Hand-over note after the visit to a maker of small dosing pumps and focusing stages

They need a very small stepping motor to turn pump screws and lens rings without position feedback. They and two sister firms would take 100,000 a year.

**Fit.** Standard NEMA 8 face: 20 mm frame, four M2 screws entering 2.5 mm on a 16 mm square, and a 15 mm centring hole in their plate. Their fitters sometimes pick screws that are too long, and this must not force the motor apart. Motors stand in a row at 22 mm pitch. There is 30 mm of depth behind the plate, and a motor may weigh 60 g at most, as some ride on a moving head.

**Shaft.** One end, plain, 4 mm h7. Their couplings need 12 mm of it in front of the mounting face. It takes 18 N sideways at its tip and 15 N along its axis, either way.

**Motion.** 1.8 degrees a full step, 15 mN m holding torque at 0.65 A a phase, and speeds up to 1,000 rpm. Their two-phase bipolar driver runs on 12 to 24 V and limits the current.

**Wiring.** Four leads, at least 100 mm long, must leave on the top side within 10 mm of the plate, where their cable channel runs. They end in a four-way plug at 1.25 mm pitch.

**Surroundings.** Indoors up to 40 °C, bolted to an aluminium plate, IP40, winding insulation class B (130 °C). Full holding current may stay on for hours.

**Our means.** We have presses, lathes, mills, grinders, moulding machines, and winding, soldering and painting lines, with our own toolroom. Suppliers within reach offer castings, forgings, extrusions, sintered parts, gears, springs, magnets, bearings, circuit boards, cable sets and plating.

**Design reasoning**

## What 20 mm has to hold

Two loads shape the motor. The first is 18 N at the shaft's tip, with 15 N of thrust either way. The second is full current at standstill, when all the electrical power becomes heat.

I divide the depth into a 3 mm mounting flange, a 5 mm front bell, 11.2 mm of stator and a 7.8 mm rear cap. That makes 27 mm of the 30 allowed.

## Two hundred steps from a 12 mm rotor

A plain magnet ring with two phases needs 100 poles round its rim for 1.8 degrees. At 11.9 mm diameter each pole would be π × 11.9 / 100 = 0.37 mm wide, too fine to magnetise cleanly. I choose a hybrid rotor: two toothed steel cores with one axially magnetised NdFeB ring, 10.5 x 4.1 x 1.5 mm, between them. Punching makes the fine pitch, and the magnet stays simple.

Each core has 50 teeth, 7.2 degrees apart, and the cores are turned half a tooth against each other. The stator has eight poles. Neighbours stand 45 / 7.2 = 6.25 tooth pitches apart, so the two phases are a quarter pitch out of step. A full step is 7.2 / 4 = 1.8 degrees.

The shaft is stainless 303. A magnetic steel shaft would short the magnet from core to core.

## Copper, torque and heat

A pole shoe is 4.4 mm across its tips and its neck 1.8 mm, so a finished coil cannot pass over it. A needle winds the wire in place through 0.8 mm slot mouths. Each pole takes 39 turns of 0.16 mm wire, or 39 × 0.65 = 25 ampere-turns. I estimate 21 mN m with ideal teeth, against the 15 asked; this has to be measured.

A phase has four coils of 1.3 m. Its resistance is 0.0172 × 5.2 / 0.0201 = 4.5 Ω cold. Two phases shed 2 × 0.65² × 4.5 = 3.8 W, and about 5 W once the copper reaches 100 °C. The current density of 32 A/mm² is high, so the motor depends on the customer's plate to carry heat away.

Two PA6 V0 insulators line the slots from both ends with sleeves about 0.5 mm thick. Thinner sleeves would give more room for copper, but I don't trust them to fill. The sleeves are 5.5 mm long. In a nominal stack they stop 0.2 mm apart, and in one that is 0.2 mm short they just meet.

## Keeping a 0.05 mm air gap

Letting the tie screws align the ends is simplest. But an M1.6 screw in a 1.8 mm hole can shift by 0.1 mm, twice the air gap. Instead, bell and cap each have a 12.005 js7 spigot that enters the stator's honed 12 H6 bore by 0.45 mm. The screws only clamp.

Half the greatest play of 0.015 mm and half the 0.02 mm zone between spigot and bearing seat put the rotor 0.0175 mm off centre. Play in the seat and rotor runout take roughly another 0.01 mm. About 0.02 mm remains before a side load takes up the bearings' own play. It is a tight margin, and what that play and the shaft's bending take of it has to be worked out before release.

## Carrying the shaft's loads

The bearings are 684ZZ, 4 x 9 x 4 mm, with centres 20.45 mm apart. The tip is 17.8 mm ahead of the front one. That bearing carries 18 × 38.25 / 20.45 = 34 N and the rear one 16 N. The shaft bends at 18 × 17.8 / 6.28 = 51 MPa, which is low for 303, with its proof stress of about 190 MPa.

A spring preload alone would leave the front ring loose in its seat. The wave washer gives 19 × 0.25 = 4.8 N and goes flat at 7.6 N, so 15 N pushing inward would move the shaft 0.15 mm. I therefore bond the front outer ring into a 9.02 mm bore over 2.5 mm of its width: 15 / (π × 9 × 2.5) = 0.2 MPa, against 10 MPa or more for common retaining compounds. A 1.5 mm land at 9 H6 centres it while the bond cures. Inward thrust also relies on the inner ring's light press on its 4.005 mm journal.

The rear ring slides in its seat. The stack can vary by 0.2 mm, which would leave the washer either flat or almost slack. Each motor is gauged and gets a shim between 0.3 and 1.3 mm.

## A face meant to forgive long screws

One front casting would save a joint, but the mounting screws would then pull on the metal round the bearing. I split it. The flange carries the threads, and the bell's 14.98 mm nose slides through its 15 mm bore and stands 0.5 mm proud as the pilot.

The mounting holes are blind, so a long screw bottoms in the flange. At its thinnest, though, only 0.4 mm of metal closes each hole. Its strength has to be worked out for the fitters' tightening torque; if it is too weak, the pads behind the holes must grow thicker, and their seats in the bell deeper. Four lugs on the flange's back pass through windows in the bell and take M1.6 x 20 screws from the rear, with 2.85 mm of engagement. On the 16 mm square, a 2.8 mm head would reach 12.7 mm from the axis, past the body's cut corner at 12.5 mm. On a 14.4 mm square it reaches 11.6 mm.

## Leads out at the front

The 0.16 mm winding wire must not feel a pull on the leads. A 0.8 mm FR4 board in front of the coils joins the two. A moulded guide clamps the 28 AWG leads, and is heat-staked on two pegs of the front insulator. Epoxy fills the pockets over the joints. The leads come up 4.55 mm behind the mounting face. They run about 125 mm, folded under one tie, to the bought plug.

## Tools for 100,000 motors

Two stacking dies punch the 0.35 mm M270-35A sheets, 32 for the stator and 22 for the rotor. Half-sheared dimples lock them together; the first sheet has holes instead, which parts one stack from the next.

Flange, bell and cap are die-cast in aluminium A380 and machined where they fit. Together they fill roughly 3.8 cm³, or 10 g. Zinc would add about 15 g, more than the 10 g that an estimate of 50 g leaves. Insulators, guide and spacers are injection-moulded. The shaft is turned and ground.

## Building it, and repair

The stator is stacked, honed, insulated, wound and wired. The rotor is pressed together, ground on its shaft and given its bearings. Bell, stator, rotor and cap then follow onto the flange from the rear, and four screws close the motor. The magnet is magnetised last. With a bonded bearing and locked screws, a worn motor is replaced whole.

## Against the brief

- **Mounting face:** met. Four blind M2 threads, 2.6 mm deep including the countersink, on 16 mm; pilot 14.98 mm.
- **Screws that are too long:** not shown until the 0.4 mm floor of the holes is calculated.
- **Row pitch 22 mm:** met, 20.05 mm over the label.
- **Depth 30 mm:** met, 27 mm.
- **Mass 60 g:** to be weighed; estimated at 50 g.
- **Shaft:** met, 4 mm h7, 15.5 mm in front of the face.
- **18 N and 15 N:** met for shaft stress and bond; bearing life, the inner ring's grip and the air gap under side load to be tested.
- **1.8 degrees:** met by the tooth count.
- **15 mN m at 0.65 A:** to be tested.
- **1,000 rpm:** to be tested, first at 12 V. Running torque falls with speed.
- **Leads and plug:** met, about 125 mm long, leaving within 5 mm of the plate, 1.25 mm pitch.
- **IP40:** to be tested with a 1 mm probe. The gap round the shaft's rear end is 0.5 mm.
- **Class B at 40 °C:** to be tested on the plate at full current, including the ageing of the PA6.
- **100,000 a year:** the processes suit it, but the capacity isn't shown, and gauging a shim for every motor is slow. Cycle times for winding, wiring and gauging must be set against the hours our lines have.

design.py (build123d, millimetres) builds the pieces and their assembly, and ends with product, the parts list, where each made piece names the folder of its shop programs. Its other words: bodies: what moves as one, the first standing still; joins: how the copies of a body hold; joints: a tree, each at 0 in the pose drawn; flexible: thin and springy; cables: drawn only; order: each copy with the way it comes from, and how far; show: about six seconds of the product at work; stands: false if it is held, hung or bolted down; mounted: what a wall, door or bench holds; set: formed after fitting; in_place: wound, tied or threaded where it sits; carries: the load of its use; yearly: how many are made in a year; spec: the ratings, loads, sizes and flows of such a product; drives: what moves each axis; tools: tool points with their payload; tolerances: datums, sizes and fits that matter, by piece.

FILE: design.py
"""NEMA 8 two-phase hybrid stepper motor, 20 x 20 x 27: 1.8 degrees a step, 15 mN m at 0.65 A."""

from math import cos, hypot, radians, sin, tan

from build123d import *


# Frame. Depths (_Y) run rearward from the mounting face.
FRAME = 20
LENGTH = 27
AXIS_Z = FRAME / 2
CORNER = 2.3  # cut corners of the black body
NOTCH_CORNER = 2.9  # deeper on the end sheets, which leaves a notch beside each cap
EDGE, LEAD_IN = 0.2, 0.3

# NEMA 8 mounting face: four M2, 2.5 deep, on a 16 square round a 15 pilot, which on this motor is nearly flush
MOUNT_SQUARE = 16
PILOT_D, PILOT_H = 15, 0.5
M2, M2_PITCH = 2, 0.4
MOUNT_THREAD, MOUNT_DRILLED = 2.6, 3.2  # blind, so that a screw that is too long bottoms in the flange
MOUTH_D, MOUTH_ANGLE = 2.8, 90
FLANGE_T, FLANGE_R = 3, 2
NOSE_D = PILOT_D - 0.02  # slides into the flange's H7 bore, and leaves the bearing seat round
PIN_HOLE_D, PIN_HOLE_DEPTH = 1.5, 1.5
PIN_HOLE_CIRCLE, PIN_HOLE_ANGLE = 12.4, 135  # the second lies opposite

# Stator stack
SHEET, SHEET_R = 0.35, 0.2
STATOR_SHEETS, END_SHEETS = 32, 4  # the die gauges the strip and adds or drops a sheet, which holds the stack within 0.2
STACK = STATOR_SHEETS * SHEET
STACK_Y = 8
STACK_END_Y = STACK_Y + STACK

# Poles and slots
BORE = 12
POLES = 8
POLE_PITCH = 360 / POLES
YOKE = 8.8  # from the axis to the slots' outer walls
NECK = 1.8
SHOE_ROOT, SHOE_TIP = 6.7, 6.4  # from the axis to the back of a pole shoe
SLOT_MOUTH = 0.8  # passes the winding needle
POLE_TEETH, POLE_TOOTH_PITCH = 6, 6.9
TOOTH_W, TOOTH_DEPTH, TOOTH_FLANK = 0.3, 0.35, 4  # the flank's angle in degrees
DIMPLE_D, DIMPLE_H, DIMPLE_GRIP = 0.8, 0.15, 0.01  # half-shears interlock the sheets
STATOR_DIMPLES = (17.6, 10.6)

# Rotor: two toothed cores, half a tooth apart, on either side of an axial magnet
AIR_GAP = 0.05
ROTOR_D = BORE - 2 * AIR_GAP
ROTOR_TEETH = 50
ROTOR_TOOTH_PITCH = 360 / ROTOR_TEETH
STEP = ROTOR_TOOTH_PITCH / 4
CORE_SHEETS = 11
CORE = CORE_SHEETS * SHEET
ROTOR_DIMPLES, ROTOR_DIMPLE_CIRCLE = 5, 7.6
MAGNET_D, MAGNET_BORE, MAGNET_T = 10.5, 4.1, 1.5
MAGNET_Y = STACK_Y + (STACK - MAGNET_T) / 2
ROTOR_Y, ROTOR_END_Y = MAGNET_Y - CORE, MAGNET_Y + MAGNET_T + CORE
SPACER_D, SPACER_BORE, SPACER_DRAFT = 5.5, 4.2, 0.5

# Shaft and its two 684ZZ C3 bearings
SHAFT_D = 4
OUTPUT_D, SHAFT_OUT = SHAFT_D - 0.01, 15  # 4 h7 for a pulley or coupling, and its length beyond the pilot
JOURNAL_D = SHAFT_D + 0.005  # k5 in the bearings
CORE_BORE = SHAFT_D + 0.02  # passes over the journals without scoring them
CORE_SEAT_D = CORE_BORE + 0.02  # press fit in the cores
SHAFT_Y = -PILOT_H - SHAFT_OUT
SHAFT_END_Y = LENGTH - 0.5
SHAFT_L = SHAFT_END_Y - SHAFT_Y
BEARING_D, BEARING_W = 9, 4
FRONT_SEAT_D = BEARING_D + 0.02  # the front bearing is bonded in, and takes the shaft's 15 N of thrust both ways
SEAT_LAND = 1.5  # next to the lip the seat has the bearing's own size, and centres the ring while the bond cures
INNER_RING_D, SHIELD_BORE, SHIELD_D, SHIELD_SUNK = 5.6, 5.8, 8.2, 0.2
BALL_D, BALL_CIRCLE, BALL_PLAY = 1.3, 6.5, 0.02
LIP_BORE, LIP_T = 8.3, 0.8
FRONT_BEARING_Y = LIP_T - PILOT_H

# Preload: the rear bearing slides in its seat, and the wave washer presses it through a shim
WASHER_D, WASHER_BORE, WASHER_T, WASHER_WAVES = 8.8, 6.4, 0.1, 3
WASHER_FREE, WASHER_FITTED = 0.5, 0.25  # 19 N/mm: 4.8 N and 790 MPa fitted; 7.6 N and 1260 MPa flat, from which it springs back
SHIM_D, SHIM_T = 8.9, 0.8  # each motor is gauged, and takes the shim from 0.3 to 1.3, in steps of 0.05, that gives the fitted height
REAR_WALL = 1.2
REAR_BEARING_Y = LENGTH - REAR_WALL - WASHER_FITTED - SHIM_T - BEARING_W
FRONT_SPACER_L = ROTOR_Y - FRONT_BEARING_Y - BEARING_W
REAR_SPACER_L = REAR_BEARING_Y - ROTOR_END_Y

# Die-cast bell and cap
BELL_L = STACK_Y - FLANGE_T
CAP_L = LENGTH - STACK_END_Y
OUTER_DRAFT, INNER_DRAFT = 1, 2
CORNER_R = 0.3

# Inside the bell and cap
BELL_WEB, CAP_WEB = 0.9, 3
CAVITY, CAVITY_R, FLOOR_R = 8.95, 0.8, 0.5  # from the axis to the wall round the coil ends
SPIGOT_D, SPIGOT_H = BORE + 0.005, 0.45  # js7, a transition fit in the stator's honed H6 bore: it sets the two bearings in line and keeps the air gap even
SPIGOT_TRUE = 0.02  # the zone, about the bearing seat's axis, in which the spigot's axis lies
BOSS_FOOT_D, BOSS_CUT = 12.8, 4  # the boss is machined this far in from the rim
BOSS_TOP_D = BOSS_FOOT_D - 2 * BOSS_CUT * tan(radians(INNER_DRAFT))  # as cast, level with the rim
SHAFT_HOLE = 5
BAY_W, BAY_FOOT, BAY_DEPTH = 14.6, 3, BELL_L + 0.4  # the web is left out in front of the leads' joints
GATE_FLAT, GATE_ASIDE = -45, -2.4  # the front insulator's gate: the angle of its flat, and its place along it, where the bell's wall is thick
GATE_ROOM, GATE_ROOM_W, GATE_ROOM_H = 0.5, 2.2, 1  # a pocket in that wall takes the gate's vestige

# Tie screws: inboard of the mounting threads, so that their heads stay within the cut corners
TIE_D, TIE_PITCH, TIE_L = 1.6, 0.35, 20
TIE_SQUARE, TIE_HOLE = 14.4, 1.8
TIE_R = hypot(TIE_SQUARE, TIE_SQUARE) / 2
HEAD_D, HEAD_H, CROSS_L, CROSS_W, CROSS_DEPTH = 2.8, 0.85, 1.7, 0.4, 0.6
HEAD_SEAT_D, HEAD_SEAT_DEPTH = 3, 2

# The flange's four lugs reach through the bell and take the tie screws, which so clamp bell, stack and cap to the flange
LUG_T, LUG_W, LUG_H = 2.5, 3.6, BELL_L - 0.15
LUG_PLAY, WINDOW_RELIEF = 0.08, 0.5  # in the bell's windows, which open toward the coils
TIE_THREAD, TIE_DRILLED = 3.6, 4.15
BLIND_D, BLIND_H = 2.4, 0.6  # a pad on the flange's back closes each mounting hole
BLIND_SEAT_D, BLIND_SEAT_DEPTH = 2.8, BLIND_H + 0.15

# Insulators: their sleeves line the slots from both ends, so that the wire is kept off the iron by their thickness
SLEEVE = 0.55  # thinner sleeves don't fill
SLEEVE_PLAY, SLEEVE_DRAFT, SLOT_CORNER = 0.01, 0.25, 0.6
SLEEVE_L = (STACK - 0.2) / 2  # in the shortest stack their ends just meet
WALL = 0.6
FRONT_RIM_H, REAR_RIM_H = 2.2, 2.6
RIM_INSIDE, RIM = YOKE - SLEEVE, YOKE - SLEEVE_PLAY  # from the axis to the rim behind the coils
CHEEK_BORE, CHEEK = 12.2, 7.14  # the cheeks keep the coils out of the bore
SADDLE_W, SADDLE_R = NECK + 2 * SLEEVE, 0.5
POST_D, POST_CIRCLE, POST_H = 0.7, 18, 3.6  # the winder ties each end of a phase to a post of its own
POST_ANGLE = POLE_PITCH / 2
POST_ROOM_W, POST_ROOM_L, POST_ROOM_H = 1.5, 1.8, POST_H + 0.3  # a pocket in the bell's wall keeps the wire round each post off the frame

# Winding: 7 nested layers of 6 and 5 turns in turn, 39 on each pole; the finished coils leave the needle the width of the slot's mouth
WIRE, WIRE_OVER_ENAMEL = 0.16, 0.18
LAYERS, LAYER_TURNS = 7, 6
PHASE_OHMS, PHASE_AMPS = 4.5, 0.65
COIL_W = LAYER_TURNS * WIRE_OVER_ENAMEL
COIL_BUILD = WIRE_OVER_ENAMEL * (1 + (LAYERS - 1) * sin(radians(60)))
COIL_X = (CHEEK + RIM_INSIDE) / 2
# A phase is one unbroken wire: its poles in the order of winding, counted from +x, each with its sense
PHASE_A = ((0, -1), (-2, 1), (-6, 1), (-4, -1))
PHASE_B = ((1, -1), (-1, 1), (-3, -1), (-5, 1))

# Joint board
BOARD_T, BOARD_FLAT, BOARD_BORE = 0.8, 8.6, 12.5
BOARD_Y = STACK_Y - FRONT_RIM_H
BOARD_FOOT = 0.2  # its two ends stand this far above the axis
TONGUE_W, TONGUE_H, BOARD_PLAY = 9.8, 9.2, 0.05  # the tongue lies under the leads, in a recess of the front insulator
NOTCH_W = 1.1
PAD, PAD_Z = 1.2, 7.35  # for the leads, above the axis
TAIL_PADS = ((-7.3, 1.4), (-6.05, 3.9), (6.05, 3.9), (7.3, 1.4))  # for the winding's ends

# Leads (28 AWG, cross-linked insulation for 125 C), from left to right
LEAD_COLOURS = ("#0c8a68", "#1f4496", "#c8282e", "black")  # A-, B-, B+, A+
LEAD_D, LEAD_PITCH = 0.9, 2.5
LEAD_X = [(k - 1.5) * LEAD_PITCH for k in range(4)]

# Lead exit: a dovetail in the bell, split on the board's face into a tab of the front insulator and the guide
GUIDE_W, GUIDE_H, GUIDE_LEAN, GUIDE_PLAY = 9.8, 1.1, 30, 0.08
TAB_H = FRONT_RIM_H + BOARD_T
GUIDE_L = BELL_L - TAB_H - 0.05  # the flange keeps it shut
GROOVE_DEPTH, BARB, BARB_Z = 0.8, 0.15, (8.7, 9.6)  # two ribs in each open groove bite into the insulation
POCKET_W, POCKET_DEPTH = 1.7, 1.1  # over each joint, filled with epoxy
APRON_W, APRON_BORE, APRON_FOOT = 10.6, 13.2, 5.6
PEG_D, PEG_Z, PEG_HOLE = 0.8, 8.85, 0.9  # two pegs, between the leads, are heat-staked over board and guide
STAKE_D, STAKE_H, STAKE_SEAT_D, STAKE_SEAT_DEPTH = 1.4, 0.45, 1.5, 0.55
LEAD_Y = STACK_Y - TAB_H - LEAD_D / 2

# The hank: its middle line as (along, up, forward, twist) in an upright plane through the leads' exit
HANK_ANGLE = 40
HANK_LINE = [
    (0.9, 8.3, 0.8, 45), (4.5, 13.2, 0.3, 10), (11.7, 15.9, 0, 0), (17.5, 19.2, 0.5, 0),
    (23.5, 21.6, 1.3, 0), (28.3, 18, -0.3, 0), (24.5, 13.6, -2.9, 0), (18, 14.2, -2.3, 0),
    (12, 14.5, -1.8, 0), (6, 14.2, -2.4, 0), (-0.3, 13.2, -2.4, 0), (-4.2, 8.8, -5, 0),
    (-0.3, 5, -6.8, 0), (6.5, 9.2, -3.3, 0), (12.4, 13.4, 0, -30), (18.5, 13.4, 0.7, -80), (24.5, 12.5, 1.7, -130),
]
BUNDLE_R = 0.68
BUNDLE_ANGLES = (-45, -135, 135, 45)
TIE_AT, TIE_LEAN, TIE_BORE, TIE_CORD = (12, 14.6, -0.45), 18, 4.7, 0.8  # drawn tight into the leads' insulation

# Plug: four ways at 1.25 pitch
PLUG_AT, PLUG_DROOP = (33.5, 9.7, 2), 22
PLUG_PITCH, PLUG_W, PLUG_L, PLUG_T = 1.25, 5.3, 4.5, 2.2
PLUG_EAR_W, PLUG_EAR_L = 5.9, 0.6
PLUG_KEY_W, PLUG_KEY_H = 1.2, 0.4  # a rib on the back lets it in one way only
WINDOW_L, WINDOW_W, WINDOW_X = 1.3, 0.6, 3.5
CONTACT_X, CONTACT_L, CONTACT_W, CONTACT_T, PIN_W = 0.8, 3.3, 0.95, 1.3, 0.4
PLUG_WAYS = [way * PLUG_PITCH for way in (-1.5, 0.5, 1.5, -0.5)]  # of the four leads: B+, B-, A+, A- from the top

LABEL_L, LABEL_W, LABEL_R, LABEL_T, LABEL_Y = 9.6, 8.4, 0.8, 0.05, 13.2

ON_BASE = (Align.CENTER, Align.CENTER, Align.MIN)


def octagon(flat):
    """Eight flats at this distance from the axis, one square to each pole."""
    with BuildSketch() as shape:
        RegularPolygon(flat, POLES, major_radius=False, rotation=POLE_PITCH / 2)
    return shape.sketch


def frame_outline(corner, radius):
    with BuildSketch() as shape:
        Rectangle(FRAME, FRAME)
        chamfer(shape.vertices(), corner)
        fillet(shape.vertices(), radius)
    return shape.sketch


def slot_corners(inset=0):
    """A winding slot about +x, from one shoe's tip round to the next; an inset of SLEEVE gives the room for the wire."""
    half, share = radians(POLE_PITCH / 2), inset / SLEEVE
    lift, back = share * (CHEEK - SHOE_ROOT), YOKE - share * (YOKE - RIM_INSIDE)
    tip = (SHOE_TIP + lift, (SHOE_TIP + lift) * tan(half) - SLOT_MOUTH / 2 / cos(half))
    side = [Vector(p).rotate(Axis.Z, -POLE_PITCH / 2) for p in (tip, (SHOE_ROOT + lift, NECK / 2 + inset), (back, NECK / 2 + inset))]
    return [*side, Vector(back / cos(half), 0), *[Vector(p.X, -p.Y) for p in reversed(side)]]


def gap_corners(radius, pitch, way, past=0.15):
    """The gap between two teeth, about +x; way is 1 in a bore and -1 on a rotor."""
    half, lean = (radius * radians(pitch) - TOOTH_W) / 2, tan(radians(TOOTH_FLANK))
    side = [(radius - way * past, half + past * lean), (radius + way * TOOTH_DEPTH, half - TOOTH_DEPTH * lean)]
    return [*side, *[(x, -y) for x, y in reversed(side)]][::-way]


def dovetail(start, end, play=0, above=0):
    """The lead exit between two distances in front of the stack; it is widest toward the stack."""
    lean = tan(radians(GUIDE_LEAN))
    with BuildPart() as wedge:
        for z in (start, end):
            draft = (BELL_L - z) * tan(radians(INNER_DRAFT))
            heights = (FRAME / 2 - GUIDE_H - above * (1 + draft), FRAME / 2 + above * (1 + draft))
            side = [(GUIDE_W / 2 + play + draft + (FRAME / 2 - y) * lean, y) for y in heights]
            with BuildSketch(Plane.XY.offset(z)):
                Polygon(*side, *[(-x, y) for x, y in reversed(side)], align=None)
        loft()
    return wedge.part


def lugs(stock=0):
    with BuildSketch() as shape:
        with PolarLocations(TIE_R, 4, 45):
            SlotOverall(LUG_W + 2 * stock, LUG_T + 2 * stock, rotation=90)
    return shape.sketch


def make_flange():
    """The bright front cap, with the mounting threads in its face and the tie screws' threads in its lugs; its back is z = 0."""
    with BuildPart() as flange:
        with BuildSketch():
            RectangleRounded(FRAME, FRAME, FLANGE_R)
        extrude(amount=FLANGE_T, taper=OUTER_DRAFT)
        Hole(PILOT_D / 2)
        chamfer(flange.edges().group_by(Axis.Z)[-1], EDGE)
        chamfer(flange.faces().sort_by(Axis.Z)[0].inner_wires()[0].edges(), LEAD_IN)
        extrude(lugs(), -LUG_H)
        chamfer(flange.edges().group_by(Axis.Z)[0], EDGE)
        with Locations((0, 0, -BLIND_H)), GridLocations(MOUNT_SQUARE, MOUNT_SQUARE, 2, 2):
            Cylinder(BLIND_D / 2, BLIND_H, align=ON_BASE)
        with Locations((0, 0, FLANGE_T)), GridLocations(MOUNT_SQUARE, MOUNT_SQUARE, 2, 2):
            Hole((M2 - M2_PITCH) / 2, MOUNT_DRILLED)
            CounterSinkHole(M2 / 2, MOUTH_D / 2, MOUNT_THREAD, MOUTH_ANGLE)
        with Locations((0, 0, -LUG_H)), GridLocations(TIE_SQUARE, TIE_SQUARE, 2, 2):
            Hole((TIE_D - TIE_PITCH) / 2, TIE_DRILLED)
            Hole(TIE_D / 2, TIE_THREAD)
    return flange.part


def cast_boss(length):
    with BuildPart() as boss:
        with BuildSketch():
            Circle(BOSS_TOP_D / 2)
        extrude(amount=length, taper=-INNER_DRAFT)
    return boss.part


def coil_room(depth):
    """The hollow for the coil ends, round the cast foot of the bearing boss."""
    with BuildPart() as room:
        extrude(octagon(CAVITY), depth, taper=INNER_DRAFT)
        fillet([edge for edge in room.edges() if abs(edge.center().Z - depth / 2) < EDGE], CAVITY_R)
        add(cast_boss(depth), mode=Mode.SUBTRACT)
        fillet(room.edges().group_by(Axis.Z)[-1], FLOOR_R)
    return room.part


def bell_openings(past=0):
    """In the bell: a window for each lug, the bay for the leads' joints, the slot for their exit and the pockets for the insulator's gate and posts."""
    with BuildPart() as openings:
        with BuildSketch(Plane.XY.offset(BAY_DEPTH)):
            with PolarLocations(TIE_R - WINDOW_RELIEF / 2, 4, 45):
                RectangleRounded(LUG_T + 2 * LUG_PLAY + WINDOW_RELIEF, LUG_W + 2 * LUG_PLAY, LUG_T / 2 + LUG_PLAY)
        extrude(amount=-BAY_DEPTH - past, taper=-OUTER_DRAFT)
        with BuildSketch(Plane.XY.offset(BAY_DEPTH)):
            with Locations((0, BAY_FOOT)):
                RectangleRounded(BAY_W, FRAME / 2 - GUIDE_H - BAY_FOOT, CAVITY_R, align=(Align.CENTER, Align.MIN))
        extrude(amount=-BAY_DEPTH - past, taper=-OUTER_DRAFT)
        add(dovetail(-past, BAY_DEPTH, GUIDE_PLAY, above=LEAD_IN))
        with BuildSketch(Plane.XY.offset(GATE_ROOM_H)):
            with PolarLocations(CAVITY, 1, GATE_FLAT), Locations((0, GATE_ASIDE)):
                RectangleRounded(2 * GATE_ROOM, GATE_ROOM_W, CORNER_R)
        extrude(amount=-GATE_ROOM_H - past, taper=-INNER_DRAFT)
        with BuildSketch(Plane.XY.offset(POST_ROOM_H)):
            with Locations(*posts()):
                SlotOverall(POST_ROOM_L, POST_ROOM_W, rotation=90)
        extrude(amount=-POST_ROOM_H - past, taper=-INNER_DRAFT)
        add(cast_boss(BAY_DEPTH), mode=Mode.SUBTRACT)
        Cylinder(BOSS_TOP_D / 2, BOSS_CUT, align=(Align.CENTER, Align.CENTER, Align.MAX), mode=Mode.SUBTRACT)
    return openings.part


def end_shield(length, web, seat_d, seat_depth):
    """What bell and cap share: the rim on z = 0, the hollow, the spigot and the bearing seat."""
    with BuildPart() as shield:
        extrude(frame_outline(CORNER, CORNER_R), length, taper=OUTER_DRAFT)
        add(coil_room(length - web), mode=Mode.SUBTRACT)
        Cylinder(BOSS_FOOT_D / 2 + FLOOR_R, BOSS_CUT, align=ON_BASE, mode=Mode.SUBTRACT)
        with Locations((0, 0, -SPIGOT_H)):
            Cylinder(SPIGOT_D / 2, SPIGOT_H + BOSS_CUT, align=ON_BASE)
        chamfer(shield.edges().group_by(Axis.Z)[0], EDGE / 2)
        with Locations(Location((0, 0, -SPIGOT_H), (180, 0, 0))):
            CounterSinkHole(seat_d / 2, seat_d / 2 + LEAD_IN, SPIGOT_H + seat_depth, 90)
    return shield.part


def make_front_bell():
    """Clamped between flange and stack. Its nose passes through the flange as the dark pilot, and holds the front bearing behind a lip."""
    seat_depth = STACK_Y - FRONT_BEARING_Y
    with BuildPart() as bell:
        add(end_shield(BELL_L, BELL_WEB, FRONT_SEAT_D, seat_depth))
        with Locations((0, 0, BELL_L)):
            Cylinder(NOSE_D / 2, FLANGE_T + PILOT_H, align=ON_BASE)
        chamfer(bell.edges().group_by(Axis.Z)[-1], EDGE / 2)
        Cylinder(FRONT_SEAT_D / 2, seat_depth - SEAT_LAND, align=ON_BASE, mode=Mode.SUBTRACT)
        Cylinder(BEARING_D / 2, seat_depth, align=ON_BASE, mode=Mode.SUBTRACT)
        Hole(LIP_BORE / 2)
        add(bell_openings(), mode=Mode.SUBTRACT)
        with Locations((0, 0, STACK_Y + PILOT_H)), PolarLocations(PIN_HOLE_CIRCLE / 2, 2, PIN_HOLE_ANGLE):
            Hole(PIN_HOLE_D / 2, PIN_HOLE_DEPTH)
        with Locations((0, 0, BELL_L)), GridLocations(MOUNT_SQUARE, MOUNT_SQUARE, 2, 2):
            Hole(BLIND_SEAT_D / 2, BLIND_SEAT_DEPTH)
    return bell.part


def make_rear_cap():
    with BuildPart() as cap:
        add(end_shield(CAP_L, CAP_WEB, BEARING_D, CAP_L - REAR_WALL))
        with Locations((0, 0, CAP_L)):
            Hole(SHAFT_HOLE / 2)
            with GridLocations(TIE_SQUARE, TIE_SQUARE, 2, 2):
                CounterBoreHole(TIE_HOLE / 2, HEAD_SEAT_D / 2, HEAD_SEAT_DEPTH)
    return cap.part


def make_tie_screw():
    with BuildPart() as screw:
        Cylinder(HEAD_D / 2, HEAD_H, align=ON_BASE)
        fillet(screw.edges().group_by(Axis.Z)[-1], LEAD_IN)
        with BuildSketch():
            Circle(TIE_D / 2)
        extrude(amount=-TIE_L)
        chamfer(screw.edges().group_by(Axis.Z)[0], EDGE)
        with Locations((0, 0, HEAD_H)), PolarLocations(0, 2, 0, 180):
            Box(CROSS_L, CROSS_W, 2 * CROSS_DEPTH, mode=Mode.SUBTRACT)
    return screw.part


def dimpled(outline, places, first):
    """One sheet of a stack: each peg on its top presses into the pit under the next. The first sheet has holes, and so parts one stack from the next."""
    with BuildPart() as sheet:
        extrude(outline, SHEET)
        with Locations(*places):
            if not first:
                with Locations((0, 0, SHEET)):
                    Cylinder(DIMPLE_D / 2, DIMPLE_H, align=ON_BASE)
            Hole((DIMPLE_D - DIMPLE_GRIP) / 2, SHEET if first else DIMPLE_H)
    return sheet.part


def stator_sheet(corner, first=False):
    gaps = POLE_TEETH - 1
    with BuildSketch() as outline:
        add(frame_outline(corner, SHEET_R))
        Circle(BORE / 2, mode=Mode.SUBTRACT)
        with PolarLocations(0, POLES, POLE_PITCH / 2):
            Polygon(*slot_corners(), align=None, mode=Mode.SUBTRACT)
        with PolarLocations(SHOE_TIP, POLES, POLE_PITCH / 2):
            Rectangle(NECK, SLOT_MOUTH, mode=Mode.SUBTRACT)
        with PolarLocations(0, POLES), PolarLocations(0, gaps, (1 - gaps) / 2 * POLE_TOOTH_PITCH, gaps * POLE_TOOTH_PITCH):
            Polygon(*gap_corners(BORE / 2, POLE_TOOTH_PITCH, 1), align=None, mode=Mode.SUBTRACT)
        with GridLocations(TIE_SQUARE, TIE_SQUARE, 2, 2):
            Circle(TIE_HOLE / 2, mode=Mode.SUBTRACT)
    return dimpled(outline.sketch, GridLocations(*STATOR_DIMPLES, 2, 2), first)


def make_stator_sheet():
    return stator_sheet(CORNER)


def make_stator_end_sheet():
    return stator_sheet(NOTCH_CORNER)


def make_stator_first_sheet():
    return stator_sheet(NOTCH_CORNER, first=True)


def slot(inset, mouth=False):
    """A slot, this far inside the iron; the room for the wire opens into the bore by its mouth."""
    with BuildSketch() as shape:
        Polygon(*slot_corners(inset), align=None)
        chamfer(shape.vertices().sort_by(Axis.X)[-1], SLOT_CORNER)
        if mouth:
            with Locations((SHOE_TIP, 0)):
                Rectangle(2 * NECK, SLOT_MOUTH)
    return shape.sketch


def sleeve():
    with BuildPart() as lining:
        extrude(slot(SLEEVE_PLAY), SLEEVE_L, dir=(0, 0, -1), taper=SLEEVE_DRAFT)
        chamfer(lining.edges().group_by(Axis.Z)[0], EDGE)
        extrude(slot(SLEEVE, mouth=True), SLEEVE_L, dir=(0, 0, -1), taper=-SLEEVE_DRAFT, mode=Mode.SUBTRACT)
    return lining.part


def insulator_half(rim_h):
    """Lies on an end of the stack: a rim, a saddle and a cheek for each coil, and a sleeve in each slot."""
    room, lining = slot(SLEEVE, mouth=True), sleeve()
    with BuildPart() as half:
        with BuildSketch() as plan:
            add(octagon(RIM))
            chamfer(plan.vertices(), SLOT_CORNER)
            Circle(CHEEK_BORE / 2, mode=Mode.SUBTRACT)
            with PolarLocations(0, POLES, POLE_PITCH / 2):
                add(room, mode=Mode.SUBTRACT)
            with PolarLocations(COIL_X, POLES):
                Rectangle(RIM_INSIDE - CHEEK, SADDLE_W, mode=Mode.SUBTRACT)
        extrude(amount=rim_h)
        for pole in range(POLES):
            with BuildSketch(Plane.YZ.rotated((0, 0, pole * POLE_PITCH)).offset(CHEEK)) as saddle:
                Rectangle(SADDLE_W, WALL, align=(Align.CENTER, Align.MIN))
                fillet(saddle.vertices().group_by(Axis.Y)[-1], SADDLE_R)
            extrude(amount=RIM_INSIDE - CHEEK)
        with PolarLocations(0, POLES, POLE_PITCH / 2):
            add(lining)
    return half.part


def make_insulator():
    """The rear half. The wire crosses from pole to pole behind its tall cheeks, and its rim keeps it off the cap."""
    return insulator_half(REAR_RIM_H)


def posts():
    return [Vector(POST_CIRCLE / 2, 0).rotate(Axis.Z, angle) for angle in (180 + POST_ANGLE, 180 - POST_ANGLE, POST_ANGLE, -POST_ANGLE)]


def make_front_insulator(staked=True):
    """The front half carries the board, the posts for the wire's ends and the tab behind the leads."""
    seat = TAB_H + GUIDE_L - STAKE_SEAT_DEPTH
    with BuildPart() as half:
        add(insulator_half(FRONT_RIM_H))
        add(dovetail(0, TAB_H))
        with Locations((0, RIM)):
            Box(GUIDE_W - LEAD_PITCH, SLEEVE, FRONT_RIM_H, align=ON_BASE)
        with Locations((0, 0, FRONT_RIM_H)):
            Box(TONGUE_W + 2 * BOARD_PLAY, 2 * (TONGUE_H + BOARD_PLAY), BOARD_T, align=ON_BASE, mode=Mode.SUBTRACT)
        with Locations(*posts()):
            Cylinder(POST_D / 2, POST_H, align=ON_BASE)
        with Locations((-LEAD_PITCH, PEG_Z), (LEAD_PITCH, PEG_Z)):
            Cylinder(PEG_D / 2, seat, align=ON_BASE)
            with Locations((0, 0, seat)):
                head_d = STAKE_D if staked else PEG_D
                Cylinder(head_d / 2, STAKE_H * (STAKE_D / head_d) ** 2, align=ON_BASE)
    return half.part


def make_coil():
    """The winding of the pole on +x, in either sense."""
    with BuildPart() as coil:
        with BuildSketch(Plane.YZ.offset(COIL_X), mode=Mode.PRIVATE) as former:
            RectangleRounded(SADDLE_W, STACK + 2 * WALL, SADDLE_R)
        with BuildSketch() as section:
            with Locations((COIL_X, SADDLE_W / 2)):
                Rectangle(COIL_W, COIL_BUILD - WIRE / 2, align=(Align.CENTER, Align.MIN))
            fillet(section.vertices().group_by(Axis.Y)[0], WIRE / 2)
            with Locations((COIL_X, SADDLE_W / 2 + COIL_BUILD - WIRE / 2)), GridLocations(WIRE_OVER_ENAMEL, 0, LAYER_TURNS, 1):
                Circle(WIRE / 2)
        sweep(path=former.sketch.wire())
    return coil.part


def make_joint_board():
    with BuildPart() as board:
        with BuildSketch():
            add(octagon(BOARD_FLAT))
            Rectangle(TONGUE_W, TONGUE_H, align=(Align.CENTER, Align.MIN))
            Circle(BOARD_BORE / 2, mode=Mode.SUBTRACT)
            with Locations((0, BOARD_FOOT)):
                Rectangle(FRAME, FRAME, align=(Align.CENTER, Align.MAX), mode=Mode.SUBTRACT)
            with PolarLocations(POST_CIRCLE / 2 + NOTCH_W, 2, POST_ANGLE, 180 - 2 * POST_ANGLE, endpoint=True):
                SlotCenterToCenter(2 * NOTCH_W, NOTCH_W, mode=Mode.SUBTRACT)
            with Locations((-LEAD_PITCH, PEG_Z + NOTCH_W), (LEAD_PITCH, PEG_Z + NOTCH_W)):
                SlotCenterToCenter(2 * NOTCH_W, PEG_D + 2 * EDGE, 90, mode=Mode.SUBTRACT)
        extrude(amount=BOARD_T)
    return board.part


def make_lead_guide():
    """Laid over the soldered leads: it clamps them to board and tab, and its apron covers their joints. Its clamping face is z = 0."""
    upward = (Align.CENTER, Align.MIN, Align.MIN)
    with BuildPart() as guide:
        with Locations((0, 0, -TAB_H)):
            add(dovetail(TAB_H, TAB_H + GUIDE_L))
        chamfer(guide.faces().sort_by(Axis.Z)[-1].edges().sort_by(SortBy.LENGTH)[:2], LEAD_IN)
        with BuildSketch():
            with Locations((0, APRON_FOOT)):
                Rectangle(APRON_W, FRAME / 2 - GUIDE_H - APRON_FOOT, align=(Align.CENTER, Align.MIN))
            Circle(APRON_BORE / 2, mode=Mode.SUBTRACT)
        extrude(amount=GUIDE_L)
        with Locations(*[(x, 0) for x in LEAD_X]):
            Box(LEAD_D, FRAME / 2, GROOVE_DEPTH, align=upward, mode=Mode.SUBTRACT)
            Box(POCKET_W, PAD_Z + PAD / 2 + EDGE, POCKET_DEPTH, align=upward, mode=Mode.SUBTRACT)
            with Locations(*[(0, z, GROOVE_DEPTH) for z in BARB_Z]):
                Cylinder(BARB, LEAD_D, rotation=(0, 90, 0))
        with Locations((-LEAD_PITCH, PEG_Z, GUIDE_L), (LEAD_PITCH, PEG_Z, GUIDE_L)):
            CounterBoreHole(PEG_HOLE / 2, STAKE_SEAT_D / 2, STAKE_SEAT_DEPTH)
    return guide.part


def shaft_steps():
    """Diameter, start and end of each ground length, from the rear end."""
    depths = (SHAFT_END_Y, ROTOR_END_Y, ROTOR_Y, FRONT_BEARING_Y, SHAFT_Y)
    diameters = (JOURNAL_D, CORE_SEAT_D, JOURNAL_D, OUTPUT_D)
    return [(d, SHAFT_END_Y - start, SHAFT_END_Y - end) for d, start, end in zip(diameters, depths, depths[1:])]


def make_shaft():
    with BuildPart() as shaft:
        for diameter, start, end in shaft_steps():
            with Locations((0, 0, start)):
                Cylinder(diameter / 2, end - start, align=ON_BASE)
        ends = shaft.edges().group_by(Axis.Z)
        chamfer(ends[0] + ends[-1], LEAD_IN)
    return shaft.part


def rotor_sheet(first):
    with BuildSketch() as outline:
        Circle(ROTOR_D / 2)
        Circle(CORE_BORE / 2, mode=Mode.SUBTRACT)
        with PolarLocations(0, ROTOR_TEETH):
            Polygon(*gap_corners(ROTOR_D / 2, ROTOR_TOOTH_PITCH, -1), align=None, mode=Mode.SUBTRACT)
    return dimpled(outline.sketch, PolarLocations(ROTOR_DIMPLE_CIRCLE / 2, ROTOR_DIMPLES), first)


def make_rotor_sheet():
    return rotor_sheet(first=False)


def make_rotor_first_sheet():
    return rotor_sheet(first=True)


def ring(outside, bore, length, draft=0):
    with BuildPart() as body:
        with BuildSketch():
            Circle(outside / 2)
        extrude(amount=length, taper=draft)
        with BuildSketch(Plane.XY.offset(length)):
            Circle(bore / 2)
        extrude(amount=-length, taper=-draft, mode=Mode.SUBTRACT)
    return body.part


def make_magnet():
    return ring(MAGNET_D, MAGNET_BORE, MAGNET_T)


def make_front_spacer():
    return ring(SPACER_D, SPACER_BORE, FRONT_SPACER_L, SPACER_DRAFT)


def make_rear_spacer():
    return ring(SPACER_D, SPACER_BORE, REAR_SPACER_L, SPACER_DRAFT)


def make_bearing_inner():
    with BuildPart() as inner:
        add(ring(INNER_RING_D, SHAFT_D, BEARING_W))
        with Locations((0, 0, BEARING_W / 2)):
            Torus(BALL_CIRCLE / 2, (BALL_D + BALL_PLAY) / 2, mode=Mode.SUBTRACT)
    return inner.part


def make_bearing_outer():
    with BuildPart() as outer:
        add(ring(BEARING_D, SHIELD_BORE, BEARING_W))
        with Locations((0, 0, 0), (0, 0, BEARING_W)):
            Cylinder(SHIELD_D / 2, 2 * SHIELD_SUNK, mode=Mode.SUBTRACT)
        with Locations((0, 0, BEARING_W / 2)):
            Torus(BALL_CIRCLE / 2, BALL_D / 2)
    return outer.part


def make_shim():
    return ring(SHIM_D, WASHER_BORE, SHIM_T)


def make_wave_washer():
    """As it sits, pressed to half its free height."""
    swing = (WASHER_FITTED - WASHER_T) / 2
    with BuildPart() as washer:
        rims = [
            Edge.make_spline([Vector(d / 2, 0, swing * (1 - cos(radians(WASHER_WAVES * a)))).rotate(Axis.Z, a) for a in range(0, 360, 10)], periodic=True)
            for d in (WASHER_BORE, WASHER_D)
        ]
        extrude(Face.make_surface_from_curves(*rims), WASHER_T, dir=(0, 0, 1))
    return washer.part


def make_plug_housing():
    """The leads enter at x = 0; the latch windows face +z."""
    from_back = (Align.MIN, Align.CENTER, Align.CENTER)
    with BuildPart() as housing:
        Box(PLUG_L, PLUG_W, PLUG_T, align=from_back)
        chamfer(housing.edges().group_by(Axis.X)[-1], EDGE)
        Box(PLUG_EAR_L, PLUG_EAR_W, PLUG_T, align=from_back)
        with Locations((0, 0, -PLUG_T / 2)):
            Box(PLUG_L - EDGE, PLUG_KEY_W, 2 * PLUG_KEY_H, align=from_back)
        with Locations(*[(0, y) for y in PLUG_WAYS]):
            Box(CONTACT_X + CONTACT_L, CONTACT_W, CONTACT_T, align=from_back, mode=Mode.SUBTRACT)
            Box(PLUG_L, PIN_W, PIN_W, align=from_back, mode=Mode.SUBTRACT)
            with Locations((WINDOW_X, 0, PLUG_T / 2)):
                Box(WINDOW_L, WINDOW_W, PLUG_T - CONTACT_T + EDGE, mode=Mode.SUBTRACT)
    return housing.part


def make_plug_contact():
    with BuildPart() as contact:
        with BuildSketch(Plane.YZ):
            RectangleRounded(CONTACT_W, CONTACT_T, EDGE)
        extrude(amount=CONTACT_L)
        with Locations((CONTACT_L, 0)):
            Box(CONTACT_L, PIN_W, PIN_W, mode=Mode.SUBTRACT)
    return contact.part


def make_cable_tie():
    with BuildPart() as tie:
        Torus((TIE_BORE + TIE_CORD) / 2, TIE_CORD / 2)
        with Locations((0, -TIE_BORE / 2 - TIE_CORD * 3 / 4)):
            Box(2 * TIE_CORD, 1.5 * TIE_CORD, 2 * TIE_CORD)
    return tie.part


def make_label():
    with BuildPart() as label:
        with BuildSketch():
            RectangleRounded(LABEL_L, LABEL_W, LABEL_R)
        extrude(amount=LABEL_T)
    return label.part


def forward(depth, turn=0):
    """On the axis at this depth, with the piece's z toward the shaft's tip."""
    return Location((0, depth, AXIS_Z), (90, 0, turn))


def rearward(depth, turn=0):
    return Location((0, depth, AXIS_Z), (-90, 0, turn))


MIDDLE_Y = STACK_Y + STACK / 2
HANK = Location((0, LEAD_Y, FRAME), (0, 0, HANK_ANGLE)) * Rot(90, 0, 0)
PLUG = HANK * Location(PLUG_AT, (0, 0, -PLUG_DROOP))


def waypoint(place, at, heading):
    point = (place * Pos(at)).position
    return ["stator", list(point), list(((place * Pos(Vector(at) + heading)).position - point).normalized())]


def lead(k):
    """From its pad on the board, up through the guide, round the hank and into its contact."""
    up = Vector(0, 1, 0)
    through = [waypoint(forward(LEAD_Y), (LEAD_X[k], height, 0), up) for height in (PAD_Z, FRAME / 2 + EDGE)]
    line = [Vector(), *[Vector(row[:3]) for row in HANK_LINE], Vector(PLUG_AT)]
    for before, here, after, row in zip(line, line[1:], line[2:], HANK_LINE):
        heading = (here - before).normalized() + (after - here).normalized()
        left = Vector(0, 0, 1).cross(heading).normalized()
        through.append(waypoint(HANK, here + left.rotate(Axis((0, 0, 0), heading), BUNDLE_ANGLES[k] + row[3]) * BUNDLE_R, heading))
    through += [waypoint(PLUG, (x, PLUG_WAYS[k], 0), Vector(1, 0, 0)) for x in (-CONTACT_X, CONTACT_X)]
    return {"d": LEAD_D, "finish": f"{LEAD_COLOURS[k]} plastic", "through": through}


def coil_end(pole, sense, layer, end, way):
    """Where the wire lies in a coil's first or last layer, at its front (1) or rear (-1) end, on the flank where it runs that way."""
    x = COIL_X + (COIL_W - WIRE_OVER_ENAMEL) / 2 * (1 if layer else -1)
    y = (SADDLE_W + WIRE_OVER_ENAMEL) / 2 + layer * WIRE_OVER_ENAMEL * sin(radians(60))
    return waypoint(forward(MIDDLE_Y, pole * POLE_PITCH), (x, sense * way * y, end * (STACK / 2 + WALL - SADDLE_R)), Vector(0, 0, way))


def crossover(before, after, level):
    """From the last layer of one coil, behind the rear insulator's cheeks, to the first layer of the next."""
    way = 1 if after[0] > before[0] else -1
    over = (COIL_X, 0, -STACK / 2 - WALL - COIL_BUILD - (level + 0.5) * WIRE_OVER_ENAMEL)
    passed = [waypoint(forward(MIDDLE_Y, pole * POLE_PITCH), over, Vector(0, way)) for pole in range(before[0] + way, after[0], way)]
    return {"d": WIRE, "finish": "copper", "through": [coil_end(*before, LAYERS - 1, -1, -1), *passed, coil_end(*after, 0, -1, 1)]}


def tail(k, coil, layer):
    """An end of a phase, between its coil, its post and its pad."""
    post, pad, way = posts()[k], Vector(TAIL_PADS[k]), 1 if layer else -1
    tied = post - post.normalized() * (POST_D + WIRE) / 2 + Vector(0, 0, TAB_H + WIRE)
    ends = [waypoint(forward(STACK_Y), at, (pad - post) * way) for at in (tied, pad + Vector(0, 0, TAB_H + WIRE / 2))]
    return {"d": WIRE, "finish": "copper", "through": [coil_end(*coil, layer, 1, way), *ends][::way]}


def phase(coils, start_pad, finish_pad, levels):
    return [tail(start_pad, coils[0], 0), *map(crossover, coils, coils[1:], levels), tail(finish_pad, coils[-1], LAYERS - 1)]

if __name__ == "__main__":
    screw, sheet, end_sheet, core_sheet, core_first_sheet = make_tie_screw(), make_stator_sheet(), make_stator_end_sheet(), make_rotor_sheet(), make_rotor_first_sheet()
    coil, contact, inner, outer = make_coil(), make_plug_contact(), make_bearing_inner(), make_bearing_outer()
    stack = [forward(STACK_Y + (k + 1) * SHEET) for k in range(STATOR_SHEETS)]
    front_core = [forward(MAGNET_Y - k * SHEET) for k in range(CORE_SHEETS)]
    rear_core = [rearward(MAGNET_Y + MAGNET_T + k * SHEET, ROTOR_TOOTH_PITCH / 2) for k in range(CORE_SHEETS)]
    assembly = Compound(children=[
        forward(FLANGE_T) * make_flange(),  # Flange-1
        forward(STACK_Y) * make_front_bell(),  # Front bell-1
        stack[0] * make_stator_first_sheet(),  # Stator first sheet-1
        *[place * end_sheet for place in stack[1:END_SHEETS] + stack[-END_SHEETS:]],  # Stator end sheet
        *[place * sheet for place in stack[END_SHEETS:-END_SHEETS]],  # Stator sheet
        forward(STACK_Y) * make_front_insulator(),  # Front insulator-1
        rearward(STACK_END_Y) * make_insulator(),  # Insulator-1
        *[forward(MIDDLE_Y, k * POLE_PITCH) * coil for k in range(POLES)],  # Coil
        forward(BOARD_Y) * make_joint_board(),  # Joint board-1
        forward(STACK_Y - TAB_H) * make_lead_guide(),  # Lead guide-1
        rearward(STACK_END_Y) * make_rear_cap(),  # Rear cap-1
        *[rearward(LENGTH - HEAD_SEAT_DEPTH) * place * screw for place in GridLocations(TIE_SQUARE, TIE_SQUARE, 2, 2)],  # Tie screw
        forward(SHAFT_END_Y) * make_shaft(),  # Shaft-1
        *[place * core_sheet for place in front_core[:-1] + rear_core[:-1]],  # Rotor sheet
        *[place * core_first_sheet for place in (front_core[-1], rear_core[-1])],  # Rotor first sheet
        rearward(MAGNET_Y) * make_magnet(),  # Magnet-1
        forward(ROTOR_Y) * make_front_spacer(),  # Front spacer-1
        rearward(ROTOR_END_Y) * make_rear_spacer(),  # Rear spacer-1
        *[rearward(depth) * inner for depth in (FRONT_BEARING_Y, REAR_BEARING_Y)],  # Bearing inner ring
        *[rearward(depth) * outer for depth in (FRONT_BEARING_Y, REAR_BEARING_Y)],  # Bearing outer ring
        rearward(REAR_BEARING_Y + BEARING_W) * make_shim(),  # Shim-1
        forward(LENGTH - REAR_WALL) * make_wave_washer(),  # Wave washer-1
        PLUG * make_plug_housing(),  # Plug housing-1
        *[PLUG * Pos(CONTACT_X, y) * contact for y in PLUG_WAYS],  # Plug contact
        HANK * Location(TIE_AT, (0, 0, TIE_LEAN)) * Rot(0, 90, 0) * make_cable_tie(),  # Cable tie-1
        Location((FRAME / 2, LABEL_Y, AXIS_Z), (0, 90, 90)) * make_label(),  # Label-1
    ])


def copies(name, last, first=1):
    return [f"{name}-{k}" for k in range(first, last + 1)]


def one_by_one(names, way, travel):
    return [{"put": [name], "from": way, "travel": travel} for name in names]


def register(seat_z):
    """Bell or cap: the rim is datum A and the bearing seat datum B, and the spigot runs true to them."""
    rim, seat, spigot = [(CAVITY + FRAME / 2) / 2, 0, 0], [BEARING_D / 2, 0, seat_z], [SPIGOT_D / 2, 0, -SPIGOT_H / 2]
    return {"datums": [rim, seat], "features": [{"at": seat, "size": "H6", "ra": 0.8}, {"at": spigot, "size": "js7", "position": SPIGOT_TRUE, "ra": 0.8}]}


FRONT, REAR = [0, -1, 0], [0, 1, 0]
STACKED = [
    "Stator first sheet-1", *copies("Stator end sheet", END_SHEETS - 1),
    *copies("Stator sheet", STATOR_SHEETS - 2 * END_SHEETS), *copies("Stator end sheet", 2 * END_SHEETS - 1, END_SHEETS),
]
FRONT_CORE = [*copies("Rotor sheet", CORE_SHEETS - 1), "Rotor first sheet-1"]
REAR_CORE = [*copies("Rotor sheet", 2 * CORE_SHEETS - 2, CORE_SHEETS), "Rotor first sheet-2"]
COILS = copies("Coil", POLES)
PLUG_NAME = "crimp plug with contacts, 4 ways, 1.25 pitch, 1 A 50 V"

product = {
    "name": "NEMA 8 hybrid stepper motor",
    "yearly": 100000,
    "pieces": {
        "Flange": {"folder": "flange", "material": "aluminium A380", "finish": "aluminium"},
        "Front bell": {"folder": "front_bell", "material": "aluminium A380", "finish": "black paint"},
        "Rear cap": {"folder": "rear_cap", "material": "aluminium A380", "finish": "black paint"},
        # All sheets have a C5 insulating coat; only the outside of the finished stator stack is painted
        "Stator sheet": {"folder": "stator_sheet", "material": "electrical steel M270-35A", "finish": "black paint"},
        "Stator end sheet": {"folder": "stator_end_sheet", "material": "electrical steel M270-35A", "finish": "black paint"},
        "Stator first sheet": {"folder": "stator_first_sheet", "material": "electrical steel M270-35A", "finish": "black paint"},
        "Rotor sheet": {"folder": "rotor_sheet", "material": "electrical steel M270-35A", "finish": "steel"},
        "Rotor first sheet": {"folder": "rotor_first_sheet", "material": "electrical steel M270-35A", "finish": "steel"},
        "Front insulator": {"folder": "front_insulator", "material": "PA6 V0", "finish": "black plastic", "set": True},
        "Insulator": {"folder": "insulator", "material": "PA6 V0", "finish": "white plastic"},
        "Joint board": {"folder": "joint_board", "material": "FR4", "finish": "green plastic"},
        "Lead guide": {"folder": "lead_guide", "material": "PA6 V0", "finish": "black plastic"},
        "Shaft": {"folder": "shaft", "material": "stainless steel 303", "finish": "stainless steel"},
        "Front spacer": {"folder": "front_spacer", "material": "PA6 V0", "finish": "black plastic"},
        "Rear spacer": {"folder": "rear_spacer", "material": "PA6 V0", "finish": "white plastic"},
        "Coil": {"bought": "enamelled copper wire 0.16, class B, 1.3 m, wound on the pole in 39 turns", "material": "copper", "finish": "copper", "grams": 0.24},
        "Magnet": {"bought": "NdFeB ring magnet N42H 10.5 x 4.1 x 1.5, magnetised axially", "finish": "nickel", "grams": 0.83},
        "Bearing inner ring": {"bought": "BEARING 684", "finish": "steel"},
        "Bearing outer ring": {"bought": "BEARING 684", "finish": "steel"},
        "Wave washer": {"bought": f"wave spring washer {WASHER_BORE} x {WASHER_D} x {WASHER_T}, 3 waves, {WASHER_FREE} high, 19 N/mm", "material": "spring steel", "finish": "blackened steel", "flexible": True},
        "Shim": {"bought": f"graded bearing shim {WASHER_BORE} x {SHIM_D} x {SHIM_T}", "material": "stainless steel 304", "finish": "stainless steel"},
        "Tie screw": {"bought": "small-head cross-recess screw JCIS 10-70 M1.6 x 20 with a locking patch", "material": "bolt steel 23MnB4", "finish": "zinc steel",
                      "threads": [{"male": True, "d": TIE_D, "pitch": TIE_PITCH, "from": [0, 0, 0], "to": [0, 0, -TIE_L]}]},
        "Plug housing": {"bought": PLUG_NAME, "material": "PA6", "finish": "white plastic"},
        "Plug contact": {"bought": PLUG_NAME, "material": "phosphor bronze", "finish": "tin", "grams": 0.02},
        "Cable tie": {"bought": "miniature cable tie", "material": "PA6", "finish": "black plastic", "flexible": True},
        "Label": {"bought": "self-adhesive polyester label 9.6 x 8.4", "material": "PET", "finish": "white plastic"},
    },
    "bodies": {
        "stator": ["Front bell-1"],
        "rotor": ["Shaft-1", *FRONT_CORE, *REAR_CORE, "Magnet-1", "Front spacer-1", "Rear spacer-1", *copies("Bearing inner ring", 2)],
    },
    "joins": [
        ["Bearing outer ring-1", "Front bell-1", "glue"],  # retaining compound, cured with the ring held on the lip by the preload
        *[[a, b, "press"] for sheets in (STACKED, FRONT_CORE, REAR_CORE) for a, b in zip(sheets, sheets[1:])],
        *[[name, "Shaft-1", "press"] for name in FRONT_CORE + REAR_CORE + copies("Bearing inner ring", 2)],
        *[["Magnet-1", core[0], "glue"] for core in (FRONT_CORE, REAR_CORE)],
        *[[name, half, "tie"] for name in COILS for half in ("Front insulator-1", "Insulator-1")],
        ["Front insulator-1", "Lead guide-1", "stake"],
        ["Lead guide-1", "Joint board-1", "glue"],  # the epoxy that pots the leads' ends
        ["Label-1", STACKED[STATOR_SHEETS // 2], "glue"],  # it sticks to every sheet under it
    ],
    "joints": [{"name": "shaft", "type": "hinge", "on": "stator", "moves": "rotor", "at": [0, 0, AXIS_Z], "axis": FRONT}],
    # 25 ampere-turns a pole on 54 microwebers a core hold about 21 mN m with ideal teeth; the rating leaves room for punched edges and a wider gap.
    "drives": [{"joint": "shaft", "by": ["Stator sheet-6", "Rotor sheet-6"], "rated": 0.015, "peak": 0.015, "speed": 6000, "brake": False}],
    "tools": [{"on": "Shaft-1", "at": [0, SHAFT_Y, AXIS_Z], "payload_kg": 1.8}],  # the rated side load on the tip, 18 N
    # Supply: the user's driver, two H-bridges on 12 to 24 V, each held to 0.65 A (2.9 V across a phase); plug, 28 AWG leads and tracks bear 1 A.
    # Phase A: black lead, board, Coil-1, -7, -3, -5, board, green lead. Phase B: red lead, board, Coil-2, -8, -6, -4, board, blue lead.
    # Neighbouring poles of a phase are wound in opposite senses, with no splice. Full steps: A+B+, A-B+, A-B-, A+B-.
    # The windings shed 3.8 W through stack, bell and flange: at full current the motor needs a metal plate to sit on.
    # There is no brake, encoder, sensor or stop button: the driver stops the motor by halting its pulses.
    "cables": [*[lead(k) for k in range(4)], *phase(PHASE_A, 3, 0, (0, 0, 1)), *phase(PHASE_B, 2, 1, (2, 2, 2))],
    # Each die stacks its sheets. The stator stack is painted and honed as one, and the cores are ground on their shaft. A comb holds them half a tooth
    # apart under the press, and the magnet is magnetised last, in the finished motor. The steps take the sheets one by one
    # The board comes with the finished harness soldered on; the winding's ends are laid on its pads after staking, and the coils are then varnished.
    "order": [
        {"group": "wound stator", "steps": [
            {"put": STACKED[:1]},
            *one_by_one(STACKED[1:], REAR, 2),
            {"put": ["Front insulator-1"], "from": FRONT, "travel": 8},
            {"put": ["Insulator-1"], "from": REAR, "travel": 8},
            {"put": COILS, "in_place": "wound"},
            {"put": ["Joint board-1"], "from": FRONT, "travel": 5},
            {"put": ["Plug housing-1", *copies("Plug contact", 4)], "from": FRONT, "travel": 5},
            {"put": ["Lead guide-1"], "from": FRONT, "travel": 5},
        ]},
        {"group": "rotor", "steps": [
            {"put": ["Shaft-1"]},
            *one_by_one(FRONT_CORE, FRONT, 32),
            *one_by_one(["Magnet-1", *REAR_CORE, "Rear spacer-1"], REAR, 16),
            {"put": ["Front spacer-1"], "from": FRONT, "travel": 27},
            {"put": ["Bearing inner ring-1", "Bearing outer ring-1"], "from": FRONT, "travel": 23},
            {"put": ["Bearing inner ring-2", "Bearing outer ring-2"], "from": REAR, "travel": 8},
        ]},
        {"group": "rear end", "steps": [  # grease keeps washer and shim in the seat
            {"put": ["Rear cap-1"]},
            *one_by_one(["Wave washer-1", "Shim-1"], FRONT, 10),
        ]},
        {"put": ["Flange-1"]},
        {"put": ["Front bell-1"], "from": REAR, "travel": 10},
        {"put": ["@wound stator"], "from": REAR, "travel": 10},
        {"put": ["@rotor"], "from": REAR, "travel": 40},
        {"put": ["@rear end"], "from": REAR, "travel": 20},
        {"put": copies("Tie screw", 4), "from": REAR, "travel": 25},
        {"put": ["Label-1"], "from": [1, 0, 0], "travel": 5},
        {"put": ["Cable tie-1"], "in_place": "tied"},
    ],
    "show": [
        *[{"move": {"shaft": k * STEP}, "seconds": 0.25} for k in range(1, 5)],
        {"move": {"shaft": 90}, "seconds": 1},
        {"move": {"shaft": 720}, "seconds": 2, "steady": True},
        {"move": {"shaft": 0}, "seconds": 2},
    ],
    # The spigots centre both bearings in the bore, which is honed through the whole stack; the tie screws only clamp.
    # The cores are ground on their shaft, and run true to its journals within 0.005.
    "tolerances": {
        "Front bell": register(STACK_Y - FRONT_BEARING_Y - SEAT_LAND / 2),
        "Rear cap": register(BOSS_CUT),
        **{name: {"features": [{"at": [0, 0, SHEET / 2], "d": BORE, "size": "H6", "ra": 0.4}]} for name in ("Stator first sheet", "Stator end sheet", "Stator sheet")},
        **{name: {"features": [{"at": [0, 0, SHEET / 2], "d": ROTOR_D, "size": "js6", "ra": 0.4}]} for name in ("Rotor first sheet", "Rotor sheet")},
    },
    "carries": [{"on": ["Shaft-1"], "newtons": 18}],
    "stands": False,
    "mounted": ["Flange-1"],
    "spec": {
        "grams": 50,
        "volts": 2.9,  # across a phase of four coils in series
        "watts": 3.8,
        "ip": 40,
        "mates": [["Flange-1", f"holes {MOUNT_SQUARE}"]],  # NEMA 8
        "loads": [
            {"on": "Shaft-1", "newtons": 18, "way": [0, 0, -1], "at": [0, SHAFT_Y, AXIS_Z]},
            {"on": "Shaft-1", "newtons": 15, "way": REAR, "at": [0, SHAFT_Y, AXIS_Z]},
            {"joint": "shaft", "newton_metres": 0.015},
        ],
    },
}
